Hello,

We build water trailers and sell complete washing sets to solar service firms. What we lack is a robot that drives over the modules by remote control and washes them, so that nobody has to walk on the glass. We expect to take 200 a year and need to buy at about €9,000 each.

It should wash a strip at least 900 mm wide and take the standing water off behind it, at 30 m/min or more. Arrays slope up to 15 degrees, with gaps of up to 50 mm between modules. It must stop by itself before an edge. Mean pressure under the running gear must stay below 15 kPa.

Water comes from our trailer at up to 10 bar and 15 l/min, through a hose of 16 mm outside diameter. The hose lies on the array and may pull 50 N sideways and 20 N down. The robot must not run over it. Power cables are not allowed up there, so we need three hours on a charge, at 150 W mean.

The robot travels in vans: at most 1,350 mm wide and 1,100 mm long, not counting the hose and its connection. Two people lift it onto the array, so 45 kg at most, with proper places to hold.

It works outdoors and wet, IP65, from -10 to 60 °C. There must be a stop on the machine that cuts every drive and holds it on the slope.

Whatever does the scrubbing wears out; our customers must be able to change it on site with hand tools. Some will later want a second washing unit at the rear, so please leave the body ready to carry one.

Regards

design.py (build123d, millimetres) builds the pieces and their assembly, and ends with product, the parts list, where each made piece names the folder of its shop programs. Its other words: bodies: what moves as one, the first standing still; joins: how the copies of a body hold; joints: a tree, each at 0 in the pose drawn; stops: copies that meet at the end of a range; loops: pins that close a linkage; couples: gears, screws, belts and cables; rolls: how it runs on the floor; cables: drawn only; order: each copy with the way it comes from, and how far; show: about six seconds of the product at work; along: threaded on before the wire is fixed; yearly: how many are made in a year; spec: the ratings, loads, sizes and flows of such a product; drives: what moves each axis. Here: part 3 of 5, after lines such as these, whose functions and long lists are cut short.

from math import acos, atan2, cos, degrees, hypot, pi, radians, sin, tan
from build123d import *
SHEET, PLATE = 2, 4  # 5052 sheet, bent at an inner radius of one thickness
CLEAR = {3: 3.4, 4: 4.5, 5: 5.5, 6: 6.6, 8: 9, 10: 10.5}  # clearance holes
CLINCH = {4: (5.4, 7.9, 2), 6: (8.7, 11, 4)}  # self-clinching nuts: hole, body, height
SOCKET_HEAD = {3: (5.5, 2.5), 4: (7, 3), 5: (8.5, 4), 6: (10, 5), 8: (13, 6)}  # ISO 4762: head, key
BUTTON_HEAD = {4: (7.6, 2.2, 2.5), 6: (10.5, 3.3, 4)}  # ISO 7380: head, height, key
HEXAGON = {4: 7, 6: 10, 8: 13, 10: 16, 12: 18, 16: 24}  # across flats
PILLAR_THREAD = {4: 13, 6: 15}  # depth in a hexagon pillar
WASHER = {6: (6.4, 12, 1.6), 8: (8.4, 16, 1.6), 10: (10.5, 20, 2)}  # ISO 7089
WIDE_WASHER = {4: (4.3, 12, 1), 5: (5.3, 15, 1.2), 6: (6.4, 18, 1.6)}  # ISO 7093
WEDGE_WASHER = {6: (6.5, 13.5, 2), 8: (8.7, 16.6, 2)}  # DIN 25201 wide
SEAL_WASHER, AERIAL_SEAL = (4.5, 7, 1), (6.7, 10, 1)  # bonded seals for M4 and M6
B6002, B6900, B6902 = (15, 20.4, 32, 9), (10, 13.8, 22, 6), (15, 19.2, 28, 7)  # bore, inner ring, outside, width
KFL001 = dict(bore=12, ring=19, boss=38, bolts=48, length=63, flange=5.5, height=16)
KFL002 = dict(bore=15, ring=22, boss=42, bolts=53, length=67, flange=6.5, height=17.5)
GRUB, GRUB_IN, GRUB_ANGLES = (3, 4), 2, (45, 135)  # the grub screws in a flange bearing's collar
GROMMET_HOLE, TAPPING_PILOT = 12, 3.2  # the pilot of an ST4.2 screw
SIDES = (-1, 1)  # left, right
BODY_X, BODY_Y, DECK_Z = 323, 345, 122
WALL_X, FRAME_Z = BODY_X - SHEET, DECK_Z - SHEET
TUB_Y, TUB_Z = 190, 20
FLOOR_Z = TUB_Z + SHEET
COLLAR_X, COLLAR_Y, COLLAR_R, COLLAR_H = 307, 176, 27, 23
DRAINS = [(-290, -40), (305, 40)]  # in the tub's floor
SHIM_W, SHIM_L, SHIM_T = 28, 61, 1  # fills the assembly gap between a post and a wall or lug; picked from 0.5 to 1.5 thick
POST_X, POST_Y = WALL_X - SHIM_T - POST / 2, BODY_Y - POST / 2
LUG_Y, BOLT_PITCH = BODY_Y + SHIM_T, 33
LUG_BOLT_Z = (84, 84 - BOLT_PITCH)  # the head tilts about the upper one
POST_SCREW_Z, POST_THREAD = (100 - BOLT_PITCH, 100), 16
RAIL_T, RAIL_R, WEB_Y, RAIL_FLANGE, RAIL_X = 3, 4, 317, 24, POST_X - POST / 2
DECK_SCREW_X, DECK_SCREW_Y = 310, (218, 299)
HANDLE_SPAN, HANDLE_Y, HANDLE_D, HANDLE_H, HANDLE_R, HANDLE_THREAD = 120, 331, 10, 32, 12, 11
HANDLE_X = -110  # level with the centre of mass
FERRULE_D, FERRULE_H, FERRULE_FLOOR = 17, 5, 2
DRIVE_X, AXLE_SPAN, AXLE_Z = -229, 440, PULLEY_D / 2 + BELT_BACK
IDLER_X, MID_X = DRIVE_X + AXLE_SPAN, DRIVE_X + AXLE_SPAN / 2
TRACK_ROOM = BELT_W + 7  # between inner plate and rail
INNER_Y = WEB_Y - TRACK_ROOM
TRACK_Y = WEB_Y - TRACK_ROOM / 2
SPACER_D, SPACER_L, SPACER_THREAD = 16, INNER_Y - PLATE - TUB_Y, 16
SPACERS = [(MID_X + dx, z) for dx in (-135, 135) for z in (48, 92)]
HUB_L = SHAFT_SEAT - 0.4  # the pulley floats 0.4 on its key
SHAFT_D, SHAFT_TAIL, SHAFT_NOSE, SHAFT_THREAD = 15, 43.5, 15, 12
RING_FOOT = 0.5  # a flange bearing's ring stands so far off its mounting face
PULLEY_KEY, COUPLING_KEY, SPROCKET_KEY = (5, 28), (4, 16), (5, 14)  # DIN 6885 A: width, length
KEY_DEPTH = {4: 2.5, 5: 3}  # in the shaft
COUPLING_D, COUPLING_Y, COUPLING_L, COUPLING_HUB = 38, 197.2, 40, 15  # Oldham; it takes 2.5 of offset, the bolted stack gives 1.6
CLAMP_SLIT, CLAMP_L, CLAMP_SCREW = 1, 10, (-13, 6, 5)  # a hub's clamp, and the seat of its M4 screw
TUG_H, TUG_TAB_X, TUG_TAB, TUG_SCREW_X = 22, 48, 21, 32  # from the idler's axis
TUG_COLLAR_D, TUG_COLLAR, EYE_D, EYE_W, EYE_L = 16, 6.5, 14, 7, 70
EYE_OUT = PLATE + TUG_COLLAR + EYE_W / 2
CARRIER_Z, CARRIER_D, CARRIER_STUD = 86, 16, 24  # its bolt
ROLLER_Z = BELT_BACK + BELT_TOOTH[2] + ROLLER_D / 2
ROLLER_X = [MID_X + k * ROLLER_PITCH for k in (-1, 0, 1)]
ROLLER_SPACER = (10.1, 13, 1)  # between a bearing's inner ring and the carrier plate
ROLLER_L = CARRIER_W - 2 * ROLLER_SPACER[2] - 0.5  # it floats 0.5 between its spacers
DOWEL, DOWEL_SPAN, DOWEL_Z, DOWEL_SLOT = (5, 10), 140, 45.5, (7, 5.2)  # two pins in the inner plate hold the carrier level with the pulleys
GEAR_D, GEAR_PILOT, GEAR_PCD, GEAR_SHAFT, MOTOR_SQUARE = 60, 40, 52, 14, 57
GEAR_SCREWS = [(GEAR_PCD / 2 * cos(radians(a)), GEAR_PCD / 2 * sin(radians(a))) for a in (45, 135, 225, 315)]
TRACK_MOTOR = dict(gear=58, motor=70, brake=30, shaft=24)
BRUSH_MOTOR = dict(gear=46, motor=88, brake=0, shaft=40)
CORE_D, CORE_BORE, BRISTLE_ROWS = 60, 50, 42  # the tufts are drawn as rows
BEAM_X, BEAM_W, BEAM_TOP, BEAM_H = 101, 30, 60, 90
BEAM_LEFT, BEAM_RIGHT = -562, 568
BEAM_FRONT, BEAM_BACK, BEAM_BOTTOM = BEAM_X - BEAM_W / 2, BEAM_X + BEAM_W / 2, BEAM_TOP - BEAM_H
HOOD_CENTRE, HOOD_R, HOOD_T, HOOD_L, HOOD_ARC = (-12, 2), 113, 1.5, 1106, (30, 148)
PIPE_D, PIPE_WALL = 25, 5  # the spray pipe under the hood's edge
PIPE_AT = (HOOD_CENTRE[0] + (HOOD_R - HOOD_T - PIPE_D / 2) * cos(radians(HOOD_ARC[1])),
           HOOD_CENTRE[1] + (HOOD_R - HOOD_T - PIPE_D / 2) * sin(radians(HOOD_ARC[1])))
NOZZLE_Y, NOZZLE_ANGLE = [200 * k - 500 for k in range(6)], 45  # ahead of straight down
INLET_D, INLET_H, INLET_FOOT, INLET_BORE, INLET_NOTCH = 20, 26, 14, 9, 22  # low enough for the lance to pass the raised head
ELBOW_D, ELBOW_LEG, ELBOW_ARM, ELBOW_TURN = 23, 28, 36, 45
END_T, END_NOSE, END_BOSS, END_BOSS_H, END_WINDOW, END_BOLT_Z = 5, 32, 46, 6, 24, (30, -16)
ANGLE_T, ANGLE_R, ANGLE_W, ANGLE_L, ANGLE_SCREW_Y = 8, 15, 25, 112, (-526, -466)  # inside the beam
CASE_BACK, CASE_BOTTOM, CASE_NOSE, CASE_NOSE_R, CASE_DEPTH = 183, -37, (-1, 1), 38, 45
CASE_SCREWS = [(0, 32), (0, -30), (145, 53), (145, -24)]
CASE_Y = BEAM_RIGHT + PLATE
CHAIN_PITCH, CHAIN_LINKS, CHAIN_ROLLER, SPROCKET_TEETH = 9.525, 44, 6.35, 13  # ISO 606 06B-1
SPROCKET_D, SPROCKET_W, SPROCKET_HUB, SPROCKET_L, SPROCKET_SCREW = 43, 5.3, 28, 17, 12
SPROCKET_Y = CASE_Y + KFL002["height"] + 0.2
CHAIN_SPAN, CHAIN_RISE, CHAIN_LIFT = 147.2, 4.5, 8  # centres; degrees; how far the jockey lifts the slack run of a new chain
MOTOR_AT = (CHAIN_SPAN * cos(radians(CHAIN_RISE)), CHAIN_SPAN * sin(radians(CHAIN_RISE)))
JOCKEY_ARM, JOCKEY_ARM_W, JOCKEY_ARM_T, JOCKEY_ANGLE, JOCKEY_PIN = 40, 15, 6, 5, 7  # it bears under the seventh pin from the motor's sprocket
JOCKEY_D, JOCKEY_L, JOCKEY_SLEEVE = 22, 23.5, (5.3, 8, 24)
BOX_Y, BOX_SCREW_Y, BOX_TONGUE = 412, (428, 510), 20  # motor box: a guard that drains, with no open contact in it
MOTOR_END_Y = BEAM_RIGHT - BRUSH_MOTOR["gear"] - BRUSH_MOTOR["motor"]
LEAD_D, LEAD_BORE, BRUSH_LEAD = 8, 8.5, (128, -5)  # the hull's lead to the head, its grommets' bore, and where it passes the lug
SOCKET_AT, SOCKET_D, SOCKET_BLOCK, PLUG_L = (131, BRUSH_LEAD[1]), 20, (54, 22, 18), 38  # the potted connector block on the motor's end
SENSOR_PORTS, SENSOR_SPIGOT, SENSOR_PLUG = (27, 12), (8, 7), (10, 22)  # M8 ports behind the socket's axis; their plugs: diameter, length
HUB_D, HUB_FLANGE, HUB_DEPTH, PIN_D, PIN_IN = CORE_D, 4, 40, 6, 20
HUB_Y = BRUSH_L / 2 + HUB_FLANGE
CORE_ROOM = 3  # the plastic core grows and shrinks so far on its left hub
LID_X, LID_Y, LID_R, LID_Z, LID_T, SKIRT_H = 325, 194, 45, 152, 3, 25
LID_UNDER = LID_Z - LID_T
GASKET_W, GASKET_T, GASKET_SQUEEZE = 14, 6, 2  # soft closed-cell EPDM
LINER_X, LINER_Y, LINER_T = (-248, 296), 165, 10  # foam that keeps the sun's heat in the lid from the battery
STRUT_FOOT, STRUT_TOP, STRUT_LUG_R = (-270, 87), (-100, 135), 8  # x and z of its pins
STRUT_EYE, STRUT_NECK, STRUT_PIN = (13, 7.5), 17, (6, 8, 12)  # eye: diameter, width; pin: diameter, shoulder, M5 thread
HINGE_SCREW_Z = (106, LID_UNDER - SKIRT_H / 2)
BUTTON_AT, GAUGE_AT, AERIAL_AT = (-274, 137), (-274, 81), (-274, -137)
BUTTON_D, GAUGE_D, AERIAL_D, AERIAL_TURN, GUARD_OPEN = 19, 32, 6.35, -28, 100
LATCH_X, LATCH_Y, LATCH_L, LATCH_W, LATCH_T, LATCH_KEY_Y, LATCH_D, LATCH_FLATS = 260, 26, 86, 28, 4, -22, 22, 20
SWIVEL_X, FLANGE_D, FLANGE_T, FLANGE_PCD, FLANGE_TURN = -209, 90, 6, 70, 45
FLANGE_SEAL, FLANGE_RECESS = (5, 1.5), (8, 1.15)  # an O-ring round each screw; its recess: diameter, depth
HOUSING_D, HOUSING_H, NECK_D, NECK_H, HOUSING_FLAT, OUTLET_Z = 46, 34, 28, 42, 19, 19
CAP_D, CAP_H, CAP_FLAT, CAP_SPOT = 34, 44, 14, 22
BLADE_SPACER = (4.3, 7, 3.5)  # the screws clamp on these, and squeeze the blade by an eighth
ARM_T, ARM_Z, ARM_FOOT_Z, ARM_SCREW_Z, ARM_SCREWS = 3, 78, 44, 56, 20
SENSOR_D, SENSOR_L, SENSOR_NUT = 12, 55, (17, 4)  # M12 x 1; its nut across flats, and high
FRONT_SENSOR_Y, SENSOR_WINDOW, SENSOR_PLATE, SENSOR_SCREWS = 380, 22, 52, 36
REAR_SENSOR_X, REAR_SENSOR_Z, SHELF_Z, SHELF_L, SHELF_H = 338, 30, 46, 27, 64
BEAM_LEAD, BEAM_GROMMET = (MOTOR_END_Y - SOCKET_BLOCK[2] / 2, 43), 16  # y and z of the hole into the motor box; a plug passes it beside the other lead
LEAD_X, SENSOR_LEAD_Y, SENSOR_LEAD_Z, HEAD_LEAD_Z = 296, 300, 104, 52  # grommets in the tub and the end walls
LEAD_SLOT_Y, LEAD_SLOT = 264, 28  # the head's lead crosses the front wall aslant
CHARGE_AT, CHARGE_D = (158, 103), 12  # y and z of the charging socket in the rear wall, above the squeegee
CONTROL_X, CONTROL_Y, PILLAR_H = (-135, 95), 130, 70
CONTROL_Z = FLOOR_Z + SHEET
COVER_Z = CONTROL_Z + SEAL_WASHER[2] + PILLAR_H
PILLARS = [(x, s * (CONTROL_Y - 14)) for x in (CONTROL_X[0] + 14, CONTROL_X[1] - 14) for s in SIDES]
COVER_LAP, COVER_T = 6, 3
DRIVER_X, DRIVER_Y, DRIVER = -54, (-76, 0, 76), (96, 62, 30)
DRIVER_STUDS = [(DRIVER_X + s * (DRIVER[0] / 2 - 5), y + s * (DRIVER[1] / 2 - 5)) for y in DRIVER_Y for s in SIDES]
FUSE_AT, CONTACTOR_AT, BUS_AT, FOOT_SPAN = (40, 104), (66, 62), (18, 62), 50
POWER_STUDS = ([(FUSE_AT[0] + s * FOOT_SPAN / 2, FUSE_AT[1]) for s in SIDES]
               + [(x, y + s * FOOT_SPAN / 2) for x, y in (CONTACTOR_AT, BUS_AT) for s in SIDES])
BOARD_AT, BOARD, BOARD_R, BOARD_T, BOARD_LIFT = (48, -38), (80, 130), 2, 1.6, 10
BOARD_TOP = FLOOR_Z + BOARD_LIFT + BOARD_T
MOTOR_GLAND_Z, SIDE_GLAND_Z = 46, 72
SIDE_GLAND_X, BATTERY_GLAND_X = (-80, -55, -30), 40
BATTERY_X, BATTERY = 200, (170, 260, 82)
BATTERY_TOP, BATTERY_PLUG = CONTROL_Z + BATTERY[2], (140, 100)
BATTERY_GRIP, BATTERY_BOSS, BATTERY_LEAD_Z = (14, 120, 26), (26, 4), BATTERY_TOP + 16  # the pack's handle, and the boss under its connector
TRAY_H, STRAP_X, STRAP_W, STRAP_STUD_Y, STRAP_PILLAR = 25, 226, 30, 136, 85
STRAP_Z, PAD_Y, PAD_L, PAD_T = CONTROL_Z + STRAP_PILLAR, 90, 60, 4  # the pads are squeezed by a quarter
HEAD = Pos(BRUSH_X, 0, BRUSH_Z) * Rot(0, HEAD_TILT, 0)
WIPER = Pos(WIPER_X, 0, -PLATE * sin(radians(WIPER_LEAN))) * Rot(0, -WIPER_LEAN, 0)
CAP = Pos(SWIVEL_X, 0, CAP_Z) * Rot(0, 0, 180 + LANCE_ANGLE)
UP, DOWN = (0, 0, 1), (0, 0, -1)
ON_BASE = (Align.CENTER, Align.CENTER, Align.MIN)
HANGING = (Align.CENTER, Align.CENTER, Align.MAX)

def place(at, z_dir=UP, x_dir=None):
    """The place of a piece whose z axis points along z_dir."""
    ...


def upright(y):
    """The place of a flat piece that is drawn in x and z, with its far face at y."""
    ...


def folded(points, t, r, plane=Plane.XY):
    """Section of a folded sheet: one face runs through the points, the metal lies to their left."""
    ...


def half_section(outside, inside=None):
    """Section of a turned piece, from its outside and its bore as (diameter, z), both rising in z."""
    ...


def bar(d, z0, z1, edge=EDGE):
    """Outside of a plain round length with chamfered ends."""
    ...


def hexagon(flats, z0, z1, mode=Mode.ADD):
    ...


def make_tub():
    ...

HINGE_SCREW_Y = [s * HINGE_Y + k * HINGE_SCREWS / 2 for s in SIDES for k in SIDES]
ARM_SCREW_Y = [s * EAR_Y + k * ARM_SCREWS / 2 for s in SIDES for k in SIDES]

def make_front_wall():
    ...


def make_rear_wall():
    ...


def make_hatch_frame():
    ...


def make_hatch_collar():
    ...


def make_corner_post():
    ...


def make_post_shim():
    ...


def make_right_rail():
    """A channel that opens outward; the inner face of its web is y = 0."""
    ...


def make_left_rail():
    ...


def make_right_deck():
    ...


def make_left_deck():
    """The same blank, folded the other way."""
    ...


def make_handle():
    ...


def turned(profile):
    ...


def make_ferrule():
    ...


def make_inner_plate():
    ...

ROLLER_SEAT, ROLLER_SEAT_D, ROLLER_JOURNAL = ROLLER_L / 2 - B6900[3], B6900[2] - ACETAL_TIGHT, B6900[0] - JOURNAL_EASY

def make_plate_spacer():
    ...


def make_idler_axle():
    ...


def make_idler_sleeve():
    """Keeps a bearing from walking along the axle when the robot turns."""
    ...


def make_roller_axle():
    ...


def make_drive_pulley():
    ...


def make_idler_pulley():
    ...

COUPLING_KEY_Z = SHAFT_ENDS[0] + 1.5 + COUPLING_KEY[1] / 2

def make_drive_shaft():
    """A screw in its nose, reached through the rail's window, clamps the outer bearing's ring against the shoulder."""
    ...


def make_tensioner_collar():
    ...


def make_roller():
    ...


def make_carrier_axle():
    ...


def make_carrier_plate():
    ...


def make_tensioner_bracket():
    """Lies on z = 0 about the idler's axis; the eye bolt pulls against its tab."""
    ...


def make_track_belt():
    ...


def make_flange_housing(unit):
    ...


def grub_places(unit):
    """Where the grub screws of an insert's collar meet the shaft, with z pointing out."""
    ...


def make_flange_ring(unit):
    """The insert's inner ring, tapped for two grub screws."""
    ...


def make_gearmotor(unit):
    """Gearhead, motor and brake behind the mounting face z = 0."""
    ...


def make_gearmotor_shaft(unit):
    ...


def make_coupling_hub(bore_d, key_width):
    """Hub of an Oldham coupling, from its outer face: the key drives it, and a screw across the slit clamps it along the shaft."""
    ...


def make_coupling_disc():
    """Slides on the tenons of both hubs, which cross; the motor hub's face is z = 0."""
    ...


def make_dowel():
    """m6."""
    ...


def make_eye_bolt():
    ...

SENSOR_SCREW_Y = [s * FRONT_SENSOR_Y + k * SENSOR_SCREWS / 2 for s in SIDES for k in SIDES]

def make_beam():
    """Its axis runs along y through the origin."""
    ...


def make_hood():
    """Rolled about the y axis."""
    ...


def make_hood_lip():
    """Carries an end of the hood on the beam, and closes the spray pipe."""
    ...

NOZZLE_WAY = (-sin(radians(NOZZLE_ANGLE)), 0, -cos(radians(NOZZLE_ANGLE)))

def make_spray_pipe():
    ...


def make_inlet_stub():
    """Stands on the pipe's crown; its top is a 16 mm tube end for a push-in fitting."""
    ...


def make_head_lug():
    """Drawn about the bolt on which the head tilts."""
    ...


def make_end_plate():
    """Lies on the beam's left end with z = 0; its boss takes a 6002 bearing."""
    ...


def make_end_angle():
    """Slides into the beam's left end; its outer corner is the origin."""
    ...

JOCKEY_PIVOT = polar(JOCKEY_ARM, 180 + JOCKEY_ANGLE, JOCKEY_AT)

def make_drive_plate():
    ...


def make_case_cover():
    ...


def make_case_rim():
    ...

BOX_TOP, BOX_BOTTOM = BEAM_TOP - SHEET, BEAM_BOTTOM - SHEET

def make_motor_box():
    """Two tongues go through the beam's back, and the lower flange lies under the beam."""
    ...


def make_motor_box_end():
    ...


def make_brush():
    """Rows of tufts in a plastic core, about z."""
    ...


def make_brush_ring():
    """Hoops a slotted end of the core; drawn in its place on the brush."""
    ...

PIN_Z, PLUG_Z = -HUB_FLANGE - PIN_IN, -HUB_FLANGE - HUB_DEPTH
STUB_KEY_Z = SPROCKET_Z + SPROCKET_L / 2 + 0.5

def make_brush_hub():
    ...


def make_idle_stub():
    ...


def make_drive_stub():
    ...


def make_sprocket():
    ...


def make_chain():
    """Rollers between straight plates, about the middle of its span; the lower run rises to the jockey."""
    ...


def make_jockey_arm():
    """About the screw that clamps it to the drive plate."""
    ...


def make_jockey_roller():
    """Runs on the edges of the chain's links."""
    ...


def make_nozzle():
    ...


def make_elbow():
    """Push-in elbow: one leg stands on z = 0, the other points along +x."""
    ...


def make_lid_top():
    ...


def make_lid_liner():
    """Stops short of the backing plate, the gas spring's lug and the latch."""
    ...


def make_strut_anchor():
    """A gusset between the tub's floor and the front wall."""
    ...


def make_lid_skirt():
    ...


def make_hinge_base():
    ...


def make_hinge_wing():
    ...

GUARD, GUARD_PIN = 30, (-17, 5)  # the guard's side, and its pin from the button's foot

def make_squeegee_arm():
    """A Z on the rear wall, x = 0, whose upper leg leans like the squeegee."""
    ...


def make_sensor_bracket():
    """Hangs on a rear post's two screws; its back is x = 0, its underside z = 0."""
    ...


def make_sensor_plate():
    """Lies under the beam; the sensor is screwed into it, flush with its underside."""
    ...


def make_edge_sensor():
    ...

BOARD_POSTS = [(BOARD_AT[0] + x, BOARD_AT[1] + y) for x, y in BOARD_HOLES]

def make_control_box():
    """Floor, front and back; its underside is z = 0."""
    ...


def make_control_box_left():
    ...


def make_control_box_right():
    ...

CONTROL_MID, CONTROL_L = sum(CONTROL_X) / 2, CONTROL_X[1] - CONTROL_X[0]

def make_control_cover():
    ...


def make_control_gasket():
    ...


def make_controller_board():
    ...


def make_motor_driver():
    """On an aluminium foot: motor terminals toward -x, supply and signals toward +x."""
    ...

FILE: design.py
def footed(length, width, height, studs):
    """A part on a foot with two holes along x, and two terminals on top."""
    with BuildPart() as part:
        Box(FOOT_SPAN + 10, min(width, 16), 2, align=ON_BASE)
        Box(length, width, height, align=ON_BASE)
        with Locations((0, 0, height)), GridLocations(studs, 0, 2, 1):
            Cylinder(4, 4, align=ON_BASE)
        with GridLocations(FOOT_SPAN, 0, 2, 1):
            Hole(CLEAR[4] / 2)
    return part.part


def make_fuse_holder():
    return footed(38, 16, 14, 26)


def make_contactor():
    return footed(36, 34, 30, 20)


def make_terminal_block():
    return footed(38, 20, 14, 22)


BATTERY_SPIGOT, PLUG_TIGHT = (18, 10), 0.05  # plugs are pushed onto their seals
PLUG_ARM = 22  # from the battery plug's axis to where its leads leave


def make_battery():
    """Its connector stands on a boss, so that no water lies round it."""
    with BuildPart() as battery:
        Box(*BATTERY, align=ON_BASE)
        fillet(battery.edges().filter_by(Axis.Z), 8)
        chamfer(battery.edges().group_by(Axis.Z)[0] + battery.edges().group_by(Axis.Z)[-1], 3)
        with Locations((BATTERY_PLUG[0] - BATTERY_X, BATTERY_PLUG[1], BATTERY[2])):
            add(turned([[(BATTERY_BOSS[0], 0), BATTERY_BOSS, (BATTERY_SPIGOT[0], BATTERY_BOSS[1])]
                        + bar(BATTERY_SPIGOT[0], 0, BATTERY_BOSS[1] + BATTERY_SPIGOT[1], 1)[2:]]))
        width, length, height = BATTERY_GRIP
        with BuildSketch(Plane.YZ):
            with Locations((0, BATTERY[2])):
                RectangleRounded(length, 2 * height, 12)
                RectangleRounded(length - 16, 2 * height - 12, 6, mode=Mode.SUBTRACT)
        extrude(amount=width / 2, both=True)
    return battery.part


def make_battery_plug():
    """A cap over the pack's connector: the supply leaves along -x, the charging pair along +x."""
    with BuildPart() as plug:
        revolve(half_section(bar(BATTERY_BOSS[0], 0, 20, 1)), Axis.Z)
        for s, d in zip(SIDES, (13, 9)):
            with Locations(place((0, 0, BATTERY_LEAD_Z - BATTERY_TOP - BATTERY_BOSS[1]), (s, 0, 0))):
                Cylinder(d / 2, PLUG_ARM, align=ON_BASE)
        Cylinder((BATTERY_SPIGOT[0] - PLUG_TIGHT) / 2, BATTERY_SPIGOT[1], align=ON_BASE, mode=Mode.SUBTRACT)
    return plug.part


STRAP_END = STRAP_STUD_Y + 14


def make_battery_tray():
    half = BATTERY[0] / 2 + SHEET + 1
    with BuildPart() as tray:
        extrude(folded([(-half, TRAY_H), (-half, 0), (half, 0), (half, TRAY_H)], SHEET, SHEET, Plane.XZ), amount=STRAP_END, both=True)
        with BuildSketch():
            with Locations((STRAP_X - BATTERY_X, 0)), GridLocations(0, 2 * STRAP_STUD_Y, 1, 2):
                Circle(CLEAR[6] / 2)
            with GridLocations(0, BATTERY[1] / 2, 1, 2):
                RectangleRounded(BATTERY[0] - 50, BATTERY[1] / 2 - 40, 10)
        extrude(amount=SHEET, mode=Mode.SUBTRACT)
    return tray.part


def make_battery_strap():
    """Its open slots let it slide off rearward once the thumb screws are eased."""
    with BuildPart() as strap:
        with BuildSketch():
            RectangleRounded(STRAP_W, 2 * STRAP_END, 5)
            with Locations((-STRAP_W / 2, 0)), GridLocations(0, 2 * STRAP_STUD_Y, 1, 2):
                SlotCenterToCenter(STRAP_W, CLEAR[6], mode=Mode.SUBTRACT)
        extrude(amount=PLATE)
    return strap.part


def make_battery_pad():
    with BuildPart() as pad:
        with BuildSketch():
            RectangleRounded(STRAP_W, PAD_L, 3)
        extrude(amount=PAD_T)
    return pad.part

def make_charging_socket():
    """Drawn with its screw cap on."""
    return turned([[(CHARGE_D, -14), (CHARGE_D, 0), (18, 0), (18, 2), (13, 2), (13, 3), (15, 3), (15, 10), (13, 11)]])


PORT_PLACES = [place((x, SOCKET_BLOCK[1] / 2, BOX_Y - BEAM_LEAD[0]), (0, 1, 0)) for x in SENSOR_PORTS]  # left, right


def make_brush_socket():
    """The brush motor's connector block, about its socket, with the motor box's end at z = 0. The motor's cores enter it from behind, in the potting."""
    (length, height, depth), back = SOCKET_BLOCK, BOX_Y - MOTOR_END_Y
    with BuildPart() as block:
        with BuildSketch(Plane.XY.offset(back)):
            SlotCenterPoint(((length - height) / 2, 0), (0, 0), height)
        extrude(amount=depth)
        revolve(half_section([(SOCKET_D, back + depth)] + bar(SOCKET_D, 0, 2)[2:]), Axis.Z)
        revolve(half_section([(15, -8), (15, 1.5), (16, 2)]), Axis.Z, mode=Mode.SUBTRACT)
        with Locations(*PORT_PLACES):
            Cylinder(SENSOR_SPIGOT[0] / 2, SENSOR_SPIGOT[1], align=HANGING, mode=Mode.SUBTRACT)
    return block.part


def make_sensor_plug():
    """Moulded on a front sensor's lead."""
    (spigot, depth), (d, length) = SENSOR_SPIGOT, SENSOR_PLUG
    return turned([bar(spigot + PLUG_TIGHT, -depth, 0)[:2] + [(spigot + PLUG_TIGHT, 0), (d, 0), (d, length - 8), (6, length)]])


def make_brush_plug():
    return turned([[(14, -8), (15 + PLUG_TIGHT, -7.5), (15 + PLUG_TIGHT, 2), (22, 2), (22, 18), (19, 19), (19, 28), (11, PLUG_L)]])


# ================================================================ standard parts
def make_ring(inner, outer, height):
    with BuildPart() as ring:
        Cylinder(outer / 2, height, align=ON_BASE)
        Cylinder(inner / 2, height, align=ON_BASE, mode=Mode.SUBTRACT)
    return ring.part


def ball_track(bearing, play=0):
    """Outside of a bearing's inner ring; the balls in its groove are drawn as a ridge of the outer ring."""
    bore_d, ring, _, width = bearing
    ring, balls, edge = ring + 2 * play, (2 * ring + bore_d) / 3 + 2 * play, width / 3 + play
    return [(ring, 0), (ring, edge), (balls, edge), (balls, width - edge), (ring, width - edge), (ring, width)]


def make_inner_ring(bearing):
    return turned([ball_track(bearing), [(bearing[0], 0), (bearing[0], bearing[3])]])


def make_outer_ring(bearing):
    return turned([[(bearing[2], 0), (bearing[2], bearing[3])], ball_track(bearing, 0.05)])


def make_cap_screw(d, length):
    head, key = SOCKET_HEAD[d]
    with BuildPart() as screw:
        revolve(half_section(bar(d, -length, 0)[:2] + [(d, 0), (head, 0)] + bar(head, 0, d, 0.1 * d)[2:]), Axis.Z)
        hexagon(key, 0.45 * d, d, Mode.SUBTRACT)
    return screw.part


def make_button_screw(d, length):
    head, height, key = BUTTON_HEAD[d]
    dome = [(head, 0), (head, 0.15 * height), (0.9 * head, 0.4 * height), (0.71 * head, 0.77 * height), (0.42 * head, height)]
    with BuildPart() as screw:
        revolve(half_section(bar(d, -length, 0)[:2] + [(d, 0)] + dome), Axis.Z)
        hexagon(key, 0.4 * height, height, Mode.SUBTRACT)
    return screw.part


def make_shoulder_screw():
    """Its shoulder stands on z = 0."""
    d, shoulder, length = STRUT_PIN
    with BuildPart() as screw:
        revolve(half_section(bar(5, -length, 0)[:2] + [(5, 0), (d, 0), (d, shoulder)] + bar(10, shoulder, shoulder + 4.5)), Axis.Z)
        hexagon(3, shoulder + 2, shoulder + 4.5, Mode.SUBTRACT)
    return screw.part


def make_tapping_screw():
    with BuildPart() as screw:
        revolve(half_section([(0.8, -9.5), (4.2, -6.1), (4.2, 0), (8, 0), (8, 2), (5.2, 3.5)]), Axis.Z)
        with Locations((0, 0, 3.5)), PolarLocations(0, 2, angular_range=180):  # cross recess
            Box(4.2, 1, 4, mode=Mode.SUBTRACT)
    return screw.part


def make_nut(d, flats, height, collar=0):
    with BuildPart() as nut:
        hexagon(flats, 0, height)
        revolve(half_section(bar(1.16 * flats, 0, height, min(0.08 * flats, 0.3 * height))), Axis.Z, mode=Mode.INTERSECT)
        if collar:
            revolve(half_section([(0.94 * flats, height), (0.8 * flats, height + collar)]), Axis.Z)
        if d:
            Hole(d / 2)
    return nut.part


def make_hex_bolt(d, length):
    with BuildPart() as bolt:
        add(make_nut(0, HEXAGON[d], 0.66 * d))
        revolve(half_section(bar(d, -length, 0)[:2] + [(d, 0)]), Axis.Z)
    return bolt.part


def make_thumb_screw():
    """DIN 464 M6 x 16; its knurl is not drawn."""
    return turned([bar(6, -16, 0)[:2] + [(6, 0), (12, 0), (12, 10)] + bar(24, 10, 15)])


def make_clinch_nut(d):
    shank, body, height = CLINCH[d]
    return turned([[(shank, -0.9), (shank, 0), (body, 0), (body, height)], [(d, -0.9), (d, height)]])


def make_stud(d, length):
    return turned([[(d, 0)] + bar(d, 0, length)[2:]])


def make_set_screw(d, length):
    with BuildPart() as screw:
        revolve(half_section(bar(d, -length, 0)[:2] + [(d, 0)]), Axis.Z)
        hexagon(d / 2, -0.39 * length, 0, Mode.SUBTRACT)
    return screw.part


def make_pillar(d, length, male=False):
    """Hexagon pillar, tapped at the top, and tapped or threaded at the foot."""
    with BuildPart() as pillar:
        hexagon(HEXAGON[d], 0, length)
        with Locations((0, 0, length)):
            Cylinder(d / 2, PILLAR_THREAD[d], align=HANGING, mode=Mode.SUBTRACT)
        Cylinder(d / 2, 6 if male else PILLAR_THREAD[d], align=HANGING if male else ON_BASE, mode=Mode.ADD if male else Mode.SUBTRACT)
    return pillar.part


def make_key(key):
    """Lies on x = 0, along z."""
    with BuildPart() as parallel_key:
        with BuildSketch(Plane((0, 0, 0), x_dir=UP, z_dir=(1, 0, 0))):
            SlotOverall(key[1], key[0])
        extrude(amount=key[0])
    return parallel_key.part


def make_gland(d, flats, length, lead):
    with BuildPart() as gland:
        hexagon(flats, 0, 3.5)
        revolve(half_section([(d, -8), (d, 5.5), (1.12 * flats, 5.5), (1.12 * flats, length - 6), (0.8 * flats, length)]), Axis.Z)
        Hole(lead / 2)
    return gland.part


def make_breather():
    with BuildPart() as breather:
        hexagon(17, 0, 4)
        revolve(half_section([(12, -8), (12, 4), (15, 4), (15, 7)]), Axis.Z)
    return breather.part


def make_grommet(wall, lead, hole=GROMMET_HOLE):
    return turned([[(hole, -2), (hole + 1.5, 0), (hole, 0), (hole, wall), (hole + 4, wall), (hole + 3, wall + 2)], [(lead, -2), (lead, wall + 2)]])


def make_oval_grommet():
    """Lies along x."""
    with BuildPart() as grommet:
        for z0, z1, lip in ((-2, 0, 1.5), (0, SHEET, 0), (SHEET, SHEET + 2, 4)):
            with BuildSketch(Plane.XY.offset(z0)):
                SlotOverall(LEAD_SLOT + lip, GROMMET_HOLE + lip)
                SlotCenterToCenter(LEAD_SLOT - GROMMET_HOLE, LEAD_BORE, mode=Mode.SUBTRACT)
            extrude(amount=z1 - z0)
    return grommet.part


def make_drain_valve():
    """A grommet whose lip opens downward only."""
    return turned([[(GROMMET_HOLE, -0.5), (14, 0), (GROMMET_HOLE, 0), (GROMMET_HOLE, SHEET), (16, SHEET), (10, SHEET + 4)],
                   [(6, -0.5), (6, SHEET + 2), (0, SHEET + 3), (0, SHEET + 4)]])


def make_spring_pin():
    with BuildPart() as pin:
        revolve(half_section(bar(PIN_D + 0.04, 0, CORE_D), [(PIN_D - 2.4, 0), (PIN_D - 2.4, CORE_D)]), Axis.Z)
        Box(PIN_D, 0.6, CORE_D, align=(Align.MIN, Align.CENTER, Align.MIN), mode=Mode.SUBTRACT)
    return pin.part


def make_standoff():
    return turned([[(4.2, 0), (4.2, BOARD_LIFT)], [(0, 0), (0, BOARD_LIFT - 6), (3, BOARD_LIFT - 6), (3, BOARD_LIFT)]])


def make_o_ring(inner, cord):
    with BuildPart() as ring:
        Torus((inner + cord) / 2, cord / 2)
    return ring.part


# ================================================================ places
def outward(s, x, y, z):
    """On side s, with the piece's z axis pointing away from the middle."""
    return place((x, s * y, z), (0, s, 0))


def inward(s, x, y, z):
    return place((x, s * y, z), (0, -s, 0))


def flat(s, y, thickness):
    """A plate on side s that reaches from y outward."""
    return upright(max(s * y, s * (y + thickness)))


def facing(e, x, y, z):
    """At the front (e = -1) or rear end, with the piece's z axis pointing away from the middle."""
    return place((e * x, y, z), (e, 0, 0))


def turned_to(e):
    """Turns a piece of the rear end, or of the right side, to the other."""
    return Rot(0, 0, 90 - 90 * e)


def on_brush(y, s=1):
    """On the brush's axis, with x toward the first roller of the chain."""
    return HEAD * place((0, s * y, 0), (0, s, 0), (-sin(radians(CHAIN_RISE)), 0, cos(radians(CHAIN_RISE))))


def on_motor(y):
    """On the brush motor's axis, half a tooth on."""
    angle = radians(CHAIN_RISE - 180 / SPROCKET_TEETH)
    return HEAD * place((MOTOR_AT[0], y, MOTOR_AT[1]), (0, 1, 0), (-sin(angle), 0, cos(angle)))


def on_wiper(depth):
    """A flat piece of the squeegee, whose front face lies so far behind the bar's."""
    return WIPER * Plane.YZ.offset(depth).location


OUTER_Y, BACK_Y = WEB_Y + RAIL_T, INNER_Y - PLATE  # the faces of rail and inner plate that look away from the track
TRACK_FACES = [(s, way, y) for s in SIDES for way, y in ((inward, BACK_Y), (outward, OUTER_Y))]
TRACK_WALLS = [(s, way, y) for s in SIDES for way, y in ((outward, INNER_Y), (inward, WEB_Y))]
CORNERS = [(s, e) for s in SIDES for e in SIDES]  # side, end
BEARING_BOLTS = [Pos(k * KFL001["bolts"] / 2, 0, 0) for k in SIDES]
DECK_SCREWS = [(e * DECK_SCREW_X, s * y) for s, e in CORNERS for y in DECK_SCREW_Y]
HANDLE_FEET = [(HANDLE_X + e * HANDLE_SPAN / 2, s * HANDLE_Y) for s, e in CORNERS]
SIDE_GLANDS = [(s, x) for s in SIDES for x in SIDE_GLAND_X]
BREATHER = SIDE_GLANDS.pop(2)
BRUSH_ENDS = [on_brush(HUB_Y + CORE_ROOM, -1), on_brush(HUB_Y)]
ELBOW = HEAD * Pos(PIPE_AT[0], 0, PIPE_AT[1] + PIPE_D / 2 + INLET_H) * Rot(0, 0, ELBOW_TURN)
LATCH = Pos(LATCH_X, LATCH_Y, LID_Z)
AERIAL = Pos(*AERIAL_AT, LID_Z + AERIAL_SEAL[2]) * Rot(0, 0, AERIAL_TURN)
GUARD_AT = (BUTTON_AT[0] + GUARD_PIN[0], BUTTON_AT[1], LID_Z + GUARD_PIN[1])
OUTLET = place((SWIVEL_X - HOUSING_FLAT, 0, LID_Z + OUTLET_Z), (-1, 0, 0))
LANCE = CAP * Pos(CAP_FLAT, 0, CAP_H / 2) * Rot(0, 90, 0)
SOCKET = HEAD * inward(1, SOCKET_AT[0], BOX_Y, SOCKET_AT[1])
CHARGER = facing(1, BODY_X, *CHARGE_AT)
FRONT_SENSORS = [HEAD * Pos(BEAM_X, s * FRONT_SENSOR_Y, BEAM_BOTTOM - PLATE) for s in SIDES]
REAR_SENSORS = [Pos(REAR_SENSOR_X, s * POST_Y, REAR_SENSOR_Z) for s in SIDES]
SPINDLE_AT = Pos(SWIVEL_X, 0, LID_Z + NECK_H)
STRUT_PINS = [Vector(x, 0, z) for x, z in (STRUT_FOOT, STRUT_TOP)]
STRUT_WAY = (STRUT_PINS[1] - STRUT_PINS[0]).normalized()
STRUT_ENDS = [place(at, STRUT_WAY * s, Vector(0, 1, 0).cross(STRUT_WAY)) for at, s in zip(STRUT_PINS, (1, -1))]
STRUT_PLATES = [Pos(at) * upright(-STRUT_PIN[1] / 2) for at in STRUT_PINS]
LOCKED_RINGS = [(outward(s, DRIVE_X, INNER_Y, AXLE_Z), KFL001) for s in SIDES] + [(HEAD * outward(1, 0, CASE_Y, 0), KFL002)]
HEAD_PIVOT = (-POST_X, 0, LUG_BOLT_Z[0])
COUPLING_HUBS = [way(s, DRIVE_X, y, AXLE_Z) for way, y in ((outward, COUPLING_Y), (inward, COUPLING_Y + COUPLING_L)) for s in SIDES]  # the motors', then the tracks'
JOCKEY = HEAD * outward(1, JOCKEY_PIVOT[0], CASE_Y, JOCKEY_PIVOT[1]) * Rot(0, 0, -JOCKEY_ANGLE)
JOCKEY_AXLE = JOCKEY * Pos(JOCKEY_ARM, 0, JOCKEY_ARM_T)

if __name__ == "__main__":
    cap_screw = {size: make_cap_screw(*size) for size in ((3, 6), (4, 8), (4, 12), (4, 16), (5, 10), (5, 30), (6, 8), (6, 12), (6, 16), (6, 18), (8, 20))}
    button_screw = {size: make_button_screw(*size) for size in ((4, 8), (4, 10), (4, 12), (6, 12))}
    hex_bolt = {size: make_hex_bolt(*size) for size in ((6, 16), (6, 20), (8, 20))}
    washer = {d: make_ring(*sizes) for d, sizes in WASHER.items()}
    wide_washer = {d: make_ring(*sizes) for d, sizes in WIDE_WASHER.items()}
    wedge_washer = {d: make_ring(*sizes) for d, sizes in WEDGE_WASHER.items()}
    seal_washer, blade_spacer, roller_spacer = make_ring(*SEAL_WASHER), make_ring(*BLADE_SPACER), make_ring(*ROLLER_SPACER)
    lock_nut = {4: make_nut(4, 7, 3.2, 1.8), 5: make_nut(5, 8, 4.7, 1.5), 6: make_nut(6, 10, 5.2, 1.8), 10: make_nut(10, 16, 8.4, 3)}
    thin_nut = {12: make_nut(12, 18, 6), 16: make_nut(16, 24, 8)}
    clinch_nut = {d: make_clinch_nut(d) for d in CLINCH}
    inner_ring = {b: make_inner_ring(b) for b in (B6002, B6900, B6902)}
    outer_ring = {b: make_outer_ring(b) for b in (B6002, B6900, B6902)}
    tapping_screw = make_tapping_screw()
    thumb_screw, shoulder_screw, m4_stud, m6_stud = make_thumb_screw(), make_shoulder_screw(), make_stud(4, 10), make_stud(6, 16)
    collar, post, handle, ferrule = make_hatch_collar(), make_corner_post(), make_handle(), make_ferrule()
    track_motor, track_motor_shaft = make_gearmotor(TRACK_MOTOR), make_gearmotor_shaft(TRACK_MOTOR)
    inner_plate, spacer, drive_shaft, dowel = make_inner_plate(), make_plate_spacer(), make_drive_shaft(), make_dowel()
    motor_hub, track_hub, coupling_disc = make_coupling_hub(GEAR_SHAFT, 5), make_coupling_hub(KFL001["bore"], COUPLING_KEY[0]), make_coupling_disc()
    flange_housing, flange_ring = make_flange_housing(KFL001), make_flange_ring(KFL001)
    drive_pulley, idler_pulley, belt = make_drive_pulley(), make_idler_pulley(), make_track_belt()
    pulley_key, coupling_key = make_key(PULLEY_KEY), make_key(COUPLING_KEY)
    idler_axle, tug, tug_collar, eye_bolt = make_idler_axle(), make_tensioner_bracket(), make_tensioner_collar(), make_eye_bolt()
    carrier, carrier_axle, roller, roller_axle = make_carrier_plate(), make_carrier_axle(), make_roller(), make_roller_axle()
    shelf, sensor_plate, sensor, sensor_nut = make_sensor_bracket(), make_sensor_plate(), make_edge_sensor(), make_nut(SENSOR_D, *SENSOR_NUT)
    sensor_grommet, lead_grommet, sensor_plug = make_grommet(SHEET, 4), make_grommet(SHEET, LEAD_BORE), make_sensor_plug()
    pillar, board_post, driver = make_pillar(4, PILLAR_H), make_standoff(), make_motor_driver()
    small_gland, large_gland = make_gland(12, 15, 22, 6.5), make_gland(16, 19, 25, 10)
    lip, lug, nozzle, hub, pin = make_hood_lip(), make_head_lug(), make_nozzle(), make_brush_hub(), make_spring_pin()
    sprocket, set_screw, case_pillar = make_sprocket(), make_set_screw(5, 6), make_pillar(4, CASE_DEPTH, True)
    skirt, hinge_base, hinge_wing, seal, arm = make_lid_skirt(), make_hinge_base(), make_hinge_wing(), make_o_ring(15, 2), make_squeegee_arm()
    sleeve, drain, shim, grub_screw, brush_ring = make_idler_sleeve(), make_drain_valve(), make_post_shim(), make_set_screw(*GRUB), make_brush_ring()
    strap_pillar, pad, flange_seal = make_pillar(6, STRAP_PILLAR), make_battery_pad(), make_o_ring(*FLANGE_SEAL)

    assembly = Compound(children=[
        Pos(0, 0, 0) * make_tub(),  # Tub-1
        Pos(-BODY_X, 0, 0) * turned_to(-1) * make_front_wall(),  # Front wall-1
        Pos(BODY_X, 0, 0) * make_rear_wall(),  # Rear wall-1
        Pos(0, 0, FRAME_Z) * make_hatch_frame(),  # Hatch frame-1
        *[Pos(0, 0, DECK_Z + COLLAR_H / 2) * turned_to(s) * collar for s in SIDES],  # Hatch collar
        *[place((x, y, FRAME_Z - SHEET), DOWN) * clinch_nut[4] for x, y in DECK_SCREWS],  # Deck nut
        *[place((-WALL_X, y, HINGE_SCREW_Z[0]), (1, 0, 0)) * clinch_nut[4] for y in HINGE_SCREW_Y],  # Wall hinge nut
        *[place((WALL_X, y, ARM_SCREW_Z), (-1, 0, 0)) * clinch_nut[6] for y in ARM_SCREW_Y],  # Arm nut
        STRUT_PLATES[0] * make_strut_anchor(),  # Strut anchor-1
        *[Pos(x, y, TUB_Z) * m4_stud for x, y in PILLARS],  # Floor stud
        *[Pos(STRAP_X, s * STRAP_STUD_Y, TUB_Z) * m6_stud for s in SIDES],  # Battery stud
        *[place((x, y, FLOOR_Z), DOWN) * drain for x, y in DRAINS],  # Drain valve
        Pos(0, 0, DECK_Z) * make_left_deck(),  # Left deck-1
        Pos(0, 0, DECK_Z) * make_right_deck(),  # Right deck-1
        *[Pos(x, y, DECK_Z) * wide_washer[4] for x, y in DECK_SCREWS],  # Deck washer
        *[Pos(x, y, DECK_Z + WIDE_WASHER[4][2]) * cap_screw[4, 8] for x, y in DECK_SCREWS],  # Deck screw
        *[Pos(x, y, DECK_Z) * ferrule for x, y in HANDLE_FEET],  # Ferrule
        *[Pos(HANDLE_X, s * HANDLE_Y, DECK_Z + FERRULE_FLOOR) * handle for s in SIDES],  # Handle
        *[place((x, y, FRAME_Z - RAIL_T), DOWN) * cap_screw[6, 16] for x, y in HANDLE_FEET],  # Handle screw

        *[outward(s, DRIVE_X, TUB_Y - SHEET, AXLE_Z) * track_motor for s in SIDES],  # Track motor
        *[outward(s, DRIVE_X, TUB_Y - SHEET, AXLE_Z) * track_motor_shaft for s in SIDES],  # Track motor shaft
        *[outward(s, DRIVE_X + x, TUB_Y, AXLE_Z + z) * cap_screw[5, 10] for s in SIDES for x, z in GEAR_SCREWS],  # Track motor screw with thread lock
        Pos(0, -WEB_Y, 0) * make_left_rail(),  # Left rail-1
        Pos(0, WEB_Y, 0) * make_right_rail(),  # Right rail-1
        *[Pos(e * POST_X, s * POST_Y, 0) * turned_to(e) * post for s, e in CORNERS],  # Corner post
        *[facing(e, WALL_X - SHIM_T, s * POST_Y, sum(POST_SCREW_Z) / 2) * shim for s, e in CORNERS],  # Post shim
        *[outward(s, -POST_X, BODY_Y, sum(LUG_BOLT_Z) / 2) * shim for s in SIDES],  # Post shim
        *[facing(e, BODY_X + SHEET * (e > 0), s * POST_Y, z) * hex_bolt[6, 16] for s, e in CORNERS for z in POST_SCREW_Z],  # Post screw
        *[flat(s, BACK_Y, PLATE) * inner_plate for s in SIDES],  # Inner plate
        *[outward(s, x, TUB_Y + SPACER_L / 2, z) * spacer for s in SIDES for x, z in SPACERS],  # Plate spacer
        *[outward(s, x, INNER_Y, z) * cap_screw[6, 16] for s in SIDES for x, z in SPACERS],  # Plate screw
        *[inward(s, x, TUB_Y - SHEET, z) * cap_screw[6, 16] for s in SIDES for x, z in SPACERS],  # Tub screw
        *[way(s, DRIVE_X, y, AXLE_Z) * flange_housing for s, way, y in TRACK_WALLS],  # Drive bearing
        *[way(s, DRIVE_X, y, AXLE_Z) * flange_ring for s, way, y in TRACK_WALLS],  # Drive bearing ring
        *[outward(s, DRIVE_X, OUTER_Y, AXLE_Z) * bolt * washer[6] for s in SIDES for bolt in BEARING_BOLTS],  # Bearing washer
        *[way(s, DRIVE_X, y + WASHER[6][2] * (y == OUTER_Y), AXLE_Z) * bolt * cap_screw[6, 18] for s, way, y in TRACK_FACES for bolt in BEARING_BOLTS],  # Bearing screw
        *[way(s, DRIVE_X, y, AXLE_Z) * bolt * Pos(0, 0, KFL001["flange"]) * lock_nut[6] for s, way, y in TRACK_WALLS for bolt in BEARING_BOLTS],  # Bearing nut
        *[outward(s, DRIVE_X, TRACK_Y, AXLE_Z) * drive_shaft for s in SIDES],  # Drive shaft
        *[ring * grub * Pos(0, 0, GRUB[1]) * grub_screw for ring, unit in LOCKED_RINGS for grub in grub_places(unit)],  # Ring screw
        *[outward(s, DRIVE_X, WEB_Y - RING_FOOT, AXLE_Z) * wide_washer[6] for s in SIDES],  # Shaft washer
        *[outward(s, DRIVE_X, WEB_Y - RING_FOOT + WIDE_WASHER[6][2], AXLE_Z) * button_screw[6, 12] for s in SIDES],  # Shaft screw with thread lock
        *[outward(s, DRIVE_X + SHAFT_D / 2 - KEY_DEPTH[5], TRACK_Y, AXLE_Z) * pulley_key for s in SIDES],  # Pulley key
        *[outward(s, DRIVE_X + KFL001["bore"] / 2 - KEY_DEPTH[4], TRACK_Y + COUPLING_KEY_Z, AXLE_Z) * coupling_key for s in SIDES],  # Coupling key
        *[at * motor_hub for at in COUPLING_HUBS[:2]],  # Coupling motor hub
        *[at * Pos(0, 0, COUPLING_HUB) * coupling_disc for at in COUPLING_HUBS[:2]],  # Coupling disc
        *[at * track_hub for at in COUPLING_HUBS[2:]],  # Coupling track hub
        *[at * place(CLAMP_SCREW, (0, 1, 0)) * cap_screw[4, 16] for at in COUPLING_HUBS],  # Coupling screw
        *[outward(s, DRIVE_X, TRACK_Y, AXLE_Z) * drive_pulley for s in SIDES],  # Drive pulley
        *[outward(s, IDLER_X, TRACK_Y, AXLE_Z) * idler_pulley for s in SIDES],  # Idler pulley
        *[way(s, IDLER_X, y, AXLE_Z) * Pos(0, 0, (TRACK_ROOM - HUB_L) / 2) * outer_ring[B6002] for s, way, y in TRACK_WALLS],  # Idler bearing
        *[way(s, IDLER_X, y, AXLE_Z) * Pos(0, 0, (TRACK_ROOM - HUB_L) / 2) * inner_ring[B6002] for s, way, y in TRACK_WALLS],  # Idler bearing ring
        *[outward(s, IDLER_X, TRACK_Y, AXLE_Z) * idler_axle for s in SIDES],  # Idler axle
        *[way(s, IDLER_X, y, AXLE_Z) * Pos(0, 0, 0.2) * sleeve for s, way, y in TRACK_WALLS],  # Idler sleeve
        *[way(s, IDLER_X + TUG_SCREW_X, y, AXLE_Z) * clinch_nut[4] for s, way, y in TRACK_WALLS],  # Bracket nut
        *[way(s, IDLER_X, y, AXLE_Z) * tug for s, way, y in TRACK_FACES],  # Tensioner bracket
        *[way(s, IDLER_X + TUG_SCREW_X, y, AXLE_Z) * Pos(0, 0, PLATE) * button_screw[4, 10] for s, way, y in TRACK_FACES],  # Tensioner screw with thread lock
        *[way(s, IDLER_X, y, AXLE_Z) * Pos(0, 0, PLATE) * tug_collar for s, way, y in TRACK_FACES],  # Tensioner collar
        *[way(s, IDLER_X, y, AXLE_Z) * Pos(0, 0, EYE_OUT) * eye_bolt for s, way, y in TRACK_FACES],  # Eye bolt
        *[way(s, IDLER_X, y, AXLE_Z) * place((TUG_TAB_X, 0, EYE_OUT), (1, 0, 0)) * lock_nut[6] for s, way, y in TRACK_FACES],  # Tensioner nut
        *[way(s, IDLER_X, y, AXLE_Z) * Pos(0, 0, EYE_OUT + EYE_W / 2) * hex_bolt[6, 20] for s, way, y in TRACK_FACES],  # Idler screw
        *[Pos(MID_X, 0, 0) * flat(s, y, PLATE) * carrier for s in SIDES for y in (INNER_Y, WEB_Y - PLATE)],  # Carrier plate
        *[outward(s, MID_X + k * DOWEL_SPAN / 2, BACK_Y, DOWEL_Z) * dowel for s in SIDES for k in SIDES],  # Carrier dowel
        *[outward(s, MID_X, TRACK_Y, CARRIER_Z) * carrier_axle for s in SIDES],  # Carrier axle
        *[way(s, MID_X, y, CARRIER_Z) * washer[10] for s, way, y in TRACK_FACES],  # Carrier washer
        *[way(s, MID_X, y, CARRIER_Z) * Pos(0, 0, WASHER[10][2]) * lock_nut[10] for s, way, y in TRACK_FACES],  # Carrier nut
        *[outward(s, x, TRACK_Y, ROLLER_Z) * roller for s in SIDES for x in ROLLER_X],  # Roller
        *[outward(s, x, TRACK_Y, ROLLER_Z) * roller_axle for s in SIDES for x in ROLLER_X],  # Roller axle
        *[way(s, x, TRACK_Y, ROLLER_Z) * Pos(0, 0, ROLLER_SEAT) * outer_ring[B6900] for s in SIDES for x in ROLLER_X for way in (inward, outward)],  # Roller bearing
        *[way(s, x, TRACK_Y, ROLLER_Z) * Pos(0, 0, ROLLER_SEAT) * inner_ring[B6900] for s in SIDES for x in ROLLER_X for way in (inward, outward)],  # Roller bearing ring
        *[way(s, x, TRACK_Y, ROLLER_Z) * Pos(0, 0, ROLLER_L / 2) * roller_spacer for s in SIDES for x in ROLLER_X for way in (inward, outward)],  # Roller spacer
        *[way(s, x, y, ROLLER_Z) * cap_screw[6, 16] for s in SIDES for way, y in ((inward, INNER_Y), (outward, WEB_Y)) for x in ROLLER_X],  # Roller screw
        *[upright(s * TRACK_Y) * Pos(MID_X, AXLE_Z) * belt for s in SIDES],  # Track belt

        *[Pos(BODY_X, s * POST_Y, SHELF_Z) * shelf for s in SIDES],  # Sensor bracket
        *[at * sensor_plate for at in FRONT_SENSORS],  # Sensor plate
        *[HEAD * place((BEAM_X, y, BEAM_BOTTOM - PLATE), DOWN) * tapping_screw for y in SENSOR_SCREW_Y],  # Sensor plate screw
        *[at * sensor for at in FRONT_SENSORS + REAR_SENSORS],  # Edge sensor
        *[at * Pos(0, 0, PLATE) * sensor_nut for at in FRONT_SENSORS],  # Sensor nut
        *[at * Pos(0, 0, SHELF_Z - REAR_SENSOR_Z + z) * sensor_nut for z in (-SENSOR_NUT[1], SHEET) for at in REAR_SENSORS],  # Sensor nut
        *[outward(s, LEAD_X, TUB_Y - SHEET, SENSOR_LEAD_Z) * sensor_grommet for s in SIDES],  # Sensor grommet
        *[facing(1, WALL_X, s * SENSOR_LEAD_Y, SENSOR_LEAD_Z) * sensor_grommet for s in SIDES],  # Sensor grommet
        outward(1, -LEAD_X, TUB_Y - SHEET, HEAD_LEAD_Z) * lead_grommet,  # Lead grommet-1

        facing(-1, WALL_X, LEAD_SLOT_Y, HEAD_LEAD_Z) * make_oval_grommet(),  # Wall grommet-1
        CHARGER * make_charging_socket(),  # Charging socket-1
        CHARGER * Pos(0, 0, -SHEET - SENSOR_NUT[1]) * sensor_nut,  # Charging socket nut-1
        Pos(0, 0, FLOOR_Z) * make_control_box(),  # Control box-1
        Pos(0, 0, FLOOR_Z) * flat(-1, CONTROL_Y - SHEET, SHEET) * make_control_box_left(),  # Control box left-1
        Pos(0, 0, FLOOR_Z) * flat(1, CONTROL_Y - SHEET, SHEET) * make_control_box_right(),  # Control box right-1
        *[Pos(x, y, FLOOR_Z) * m4_stud for x, y in DRIVER_STUDS + POWER_STUDS],  # Box stud
        *[Pos(x, y, FLOOR_Z) * board_post for x, y in BOARD_POSTS],  # Board standoff
        *[Pos(DRIVER_X, y, CONTROL_Z) * driver for y in DRIVER_Y],  # Motor driver
        Pos(*FUSE_AT, CONTROL_Z) * make_fuse_holder(),  # Fuse holder-1
        Pos(*CONTACTOR_AT, CONTROL_Z) * Rot(0, 0, 90) * make_contactor(),  # Contactor-1
        Pos(*BUS_AT, CONTROL_Z) * Rot(0, 0, 90) * make_terminal_block(),  # Terminal block-1
        *[Pos(x, y, CONTROL_Z + 2) * lock_nut[4] for x, y in DRIVER_STUDS + POWER_STUDS],  # Box nut
        Pos(*BOARD_AT, FLOOR_Z + BOARD_LIFT) * make_controller_board(),  # Controller board-1
        *[Pos(x, y, BOARD_TOP) * cap_screw[3, 6] for x, y in BOARD_POSTS],  # Board screw
        *[place((CONTROL_X[0], y, MOTOR_GLAND_Z), (-1, 0, 0)) * large_gland for y in DRIVER_Y],  # Large gland
        outward(1, BATTERY_GLAND_X, CONTROL_Y, SIDE_GLAND_Z) * large_gland,  # Large gland
        *[place((CONTROL_X[0] + SHEET, y, MOTOR_GLAND_Z), (1, 0, 0)) * thin_nut[16] for y in DRIVER_Y],  # Large gland nut
        inward(1, BATTERY_GLAND_X, CONTROL_Y - SHEET, SIDE_GLAND_Z) * thin_nut[16],  # Large gland nut
        *[outward(s, x, CONTROL_Y, SIDE_GLAND_Z) * small_gland for s, x in SIDE_GLANDS],  # Small gland
        outward(*BREATHER, CONTROL_Y, SIDE_GLAND_Z) * make_breather(),  # Breather vent-1
        *[inward(s, x, CONTROL_Y - SHEET, SIDE_GLAND_Z) * thin_nut[12] for s, x in SIDE_GLANDS + [BREATHER]],  # Small gland nut
        *[Pos(x, y, z) * seal_washer for z in (CONTROL_Z, COVER_Z + COVER_T) for x, y in PILLARS],  # Box seal washer
        *[Pos(x, y, COVER_Z - PILLAR_H) * pillar for x, y in PILLARS],  # Box pillar
        Pos(CONTROL_MID, 0, COVER_Z - GASKET_T) * make_control_gasket(),  # Control gasket-1
        Pos(0, 0, COVER_Z) * make_control_cover(),  # Control cover-1
        *[Pos(x, y, COVER_Z + COVER_T + SEAL_WASHER[2]) * cap_screw[4, 12] for x, y in PILLARS],  # Control cover screw
        Pos(BATTERY_X, 0, FLOOR_Z) * make_battery_tray(),  # Battery tray-1
        Pos(BATTERY_X, 0, CONTROL_Z) * make_battery(),  # Battery-1
        Pos(*BATTERY_PLUG, BATTERY_TOP + BATTERY_BOSS[1]) * make_battery_plug(),  # Battery plug-1
        *[Pos(STRAP_X, s * STRAP_STUD_Y, CONTROL_Z) * strap_pillar for s in SIDES],  # Battery pillar
        Pos(STRAP_X, 0, STRAP_Z) * make_battery_strap(),  # Battery strap-1
        *[Pos(STRAP_X, s * PAD_Y, STRAP_Z - PAD_T) * pad for s in SIDES],  # Battery pad
        *[Pos(STRAP_X, s * STRAP_STUD_Y, STRAP_Z + PLATE) * thumb_screw for s in SIDES],  # Battery thumb screw

        HEAD * Pos(BEAM_X, 0, BEAM_TOP - BEAM_H / 2) * make_beam(),  # Beam-1
        HEAD * Pos(HOOD_CENTRE[0], 0, HOOD_CENTRE[1]) * make_hood(),  # Hood-1
        *[HEAD * flat(s, HOOD_L / 2, SHEET) * lip for s in SIDES],  # Hood lip
        HEAD * Pos(PIPE_AT[0], 0, PIPE_AT[1]) * make_spray_pipe(),  # Spray pipe-1
        HEAD * Pos(PIPE_AT[0], 0, PIPE_AT[1] + PIPE_D / 2) * make_inlet_stub(),  # Inlet stub-1
        *[HEAD * Pos(PIPE_AT[0], y, PIPE_AT[1]) * place((0, 0, 0), NOZZLE_WAY, (0, 1, 0)) * Pos(0, 0, PIPE_D / 2) * nozzle for y in NOZZLE_Y],  # Nozzle
        ELBOW * make_elbow(),  # Elbow-1
        *[Pos(HEAD_PIVOT) * flat(s, LUG_Y, PLATE) * lug for s in SIDES],  # Head lug
        *[outward(s, -POST_X, LUG_Y + PLATE, z) * wedge_washer[8] for s in SIDES for z in LUG_BOLT_Z],  # Lug washer
        *[outward(s, -POST_X, LUG_Y + PLATE + WEDGE_WASHER[8][2], z) * cap_screw[8, 20] for s in SIDES for z in LUG_BOLT_Z],  # Lug bolt
        HEAD * outward(1, BRUSH_LEAD[0], LUG_Y, BRUSH_LEAD[1]) * make_grommet(PLATE, LEAD_BORE),  # Lug grommet-1
        HEAD * upright(BEAM_LEFT) * make_end_plate(),  # End plate-1
        HEAD * Pos(BEAM_X, BEAM_LEFT, BEAM_TOP - SHEET) * make_end_angle(),  # End angle-1
        *[HEAD * Pos(BEAM_X, y, BEAM_TOP) * wide_washer[6] for y in ANGLE_SCREW_Y],  # Angle washer
        *[HEAD * Pos(BEAM_X, y, BEAM_TOP + WIDE_WASHER[6][2]) * cap_screw[6, 12] for y in ANGLE_SCREW_Y],  # Angle screw with thread lock
        *[HEAD * outward(-1, BEAM_X, END_T - BEAM_LEFT, z) * washer[8] for z in END_BOLT_Z],  # End washer
        *[HEAD * outward(-1, BEAM_X, END_T - BEAM_LEFT + WASHER[8][2], z) * hex_bolt[8, 20] for z in END_BOLT_Z],  # End bolt
        on_brush(-BEAM_LEFT, -1) * outer_ring[B6002],  # End bearing-1
        on_brush(-BEAM_LEFT, -1) * inner_ring[B6002],  # End bearing ring-1
        on_brush(0) * make_brush(),  # Brush-1
        *[on_brush(0, s) * brush_ring for s in SIDES],  # Brush ring
        *[end * hub for end in BRUSH_ENDS],  # Brush hub
        BRUSH_ENDS[0] * make_idle_stub(),  # Idle stub-1
        BRUSH_ENDS[1] * make_drive_stub(),  # Drive stub-1
        *[end * place((0, -CORE_D / 2, PIN_Z), (0, 1, 0)) * pin for end in BRUSH_ENDS],  # Brush pin
        HEAD * flat(1, BEAM_RIGHT, PLATE) * make_drive_plate(),  # Drive plate-1
        HEAD * outward(1, 0, CASE_Y, 0) * make_flange_housing(KFL002),  # Brush bearing-1
        HEAD * outward(1, 0, CASE_Y, 0) * make_flange_ring(KFL002),  # Brush bearing ring-1
        *[HEAD * inward(1, k * KFL002["bolts"] / 2, BEAM_RIGHT, 0) * clinch_nut[6] for k in SIDES],  # Brush bearing nut
        *[HEAD * outward(1, k * KFL002["bolts"] / 2, CASE_Y + KFL002["flange"], 0) * cap_screw[6, 16] for k in SIDES],  # Brush bearing screw
        HEAD * outward(1, MOTOR_AT[0], BEAM_RIGHT, MOTOR_AT[1]) * make_gearmotor(BRUSH_MOTOR),  # Brush motor-1
        on_motor(BEAM_RIGHT) * make_gearmotor_shaft(BRUSH_MOTOR),  # Brush motor shaft-1
        *[HEAD * outward(1, MOTOR_AT[0] + x, CASE_Y, MOTOR_AT[1] + z) * cap_screw[5, 10] for x, z in GEAR_SCREWS],  # Brush motor screw with thread lock
        on_brush(HUB_Y + STUB_KEY_Z) * Pos(GEAR_SHAFT / 2 - KEY_DEPTH[5], 0, 0) * make_key(SPROCKET_KEY),  # Sprocket key-1
        *[axis(SPROCKET_Y) * sprocket for axis in (on_brush, on_motor)],  # Sprocket
        *[axis(SPROCKET_Y) * place((-GEAR_SHAFT / 2 - 6, 0, SPROCKET_SCREW), (-1, 0, 0)) * set_screw for axis in (on_brush, on_motor)],  # Sprocket screw
        HEAD * upright(SPROCKET_Y + SPROCKET_W / 2) * Rot(0, 0, CHAIN_RISE) * Pos(CHAIN_SPAN / 2, 0) * make_chain(),  # Chain-1
        JOCKEY * place((0, 0, -PLATE), DOWN) * clinch_nut[6],  # Jockey arm nut-1
        JOCKEY * make_jockey_arm(),  # Jockey arm-1
        JOCKEY * Pos(0, 0, JOCKEY_ARM_T) * wedge_washer[6],  # Jockey arm washer-1
        JOCKEY * Pos(0, 0, JOCKEY_ARM_T + WEDGE_WASHER[6][2]) * cap_screw[6, 16],  # Jockey arm screw-1
        JOCKEY_AXLE * make_ring(*JOCKEY_SLEEVE),  # Jockey sleeve-1
        JOCKEY_AXLE * Pos(0, 0, (JOCKEY_SLEEVE[2] - JOCKEY_L) / 2) * make_jockey_roller(),  # Jockey roller-1
        JOCKEY_AXLE * Pos(0, 0, JOCKEY_SLEEVE[2]) * wide_washer[5],  # Jockey washer-1
        JOCKEY_AXLE * Pos(0, 0, JOCKEY_SLEEVE[2] + WIDE_WASHER[5][2]) * cap_screw[5, 30],  # Jockey screw with thread lock-1
        *[HEAD * outward(1, x, CASE_Y, z) * case_pillar for x, z in CASE_SCREWS],  # Case pillar
        HEAD * flat(1, CASE_Y, CASE_DEPTH) * make_case_rim(),  # Case rim-1
        HEAD * flat(1, CASE_Y + CASE_DEPTH, SHEET) * make_case_cover(),  # Case cover-1
        *[HEAD * outward(1, x, CASE_Y + CASE_DEPTH + SHEET, z) * cap_screw[4, 12] for x, z in CASE_SCREWS],  # Case screw
        HEAD * make_motor_box(),  # Motor box-1
        HEAD * flat(1, BOX_Y, SHEET) * make_motor_box_end(),  # Motor box end-1
        HEAD * facing(1, BEAM_BACK - SHEET, *BEAM_LEAD) * make_grommet(SHEET, LEAD_BORE, BEAM_GROMMET),  # Motor box grommet-1
        SOCKET * make_brush_socket(),  # Brush socket-1
        *[SOCKET * at * sensor_plug for at in PORT_PLACES],  # Sensor plug
        SOCKET * make_brush_plug(),  # Brush plug-1
        *[HEAD * place((BEAM_X, y, z), way) * tapping_screw for z, way in ((BEAM_TOP, UP), (BOX_BOTTOM, DOWN)) for y in BOX_SCREW_Y],  # Motor box screw

        Pos(0, 0, LID_UNDER) * make_lid_top(),  # Lid top-1
        *[Pos(0, 0, LID_UNDER - SKIRT_H / 2) * Rot(90 - 90 * s, 0, 0) * skirt for s in SIDES],  # Lid skirt
        Pos(0, 0, LID_UNDER - LINER_T) * make_lid_liner(),  # Lid liner-1
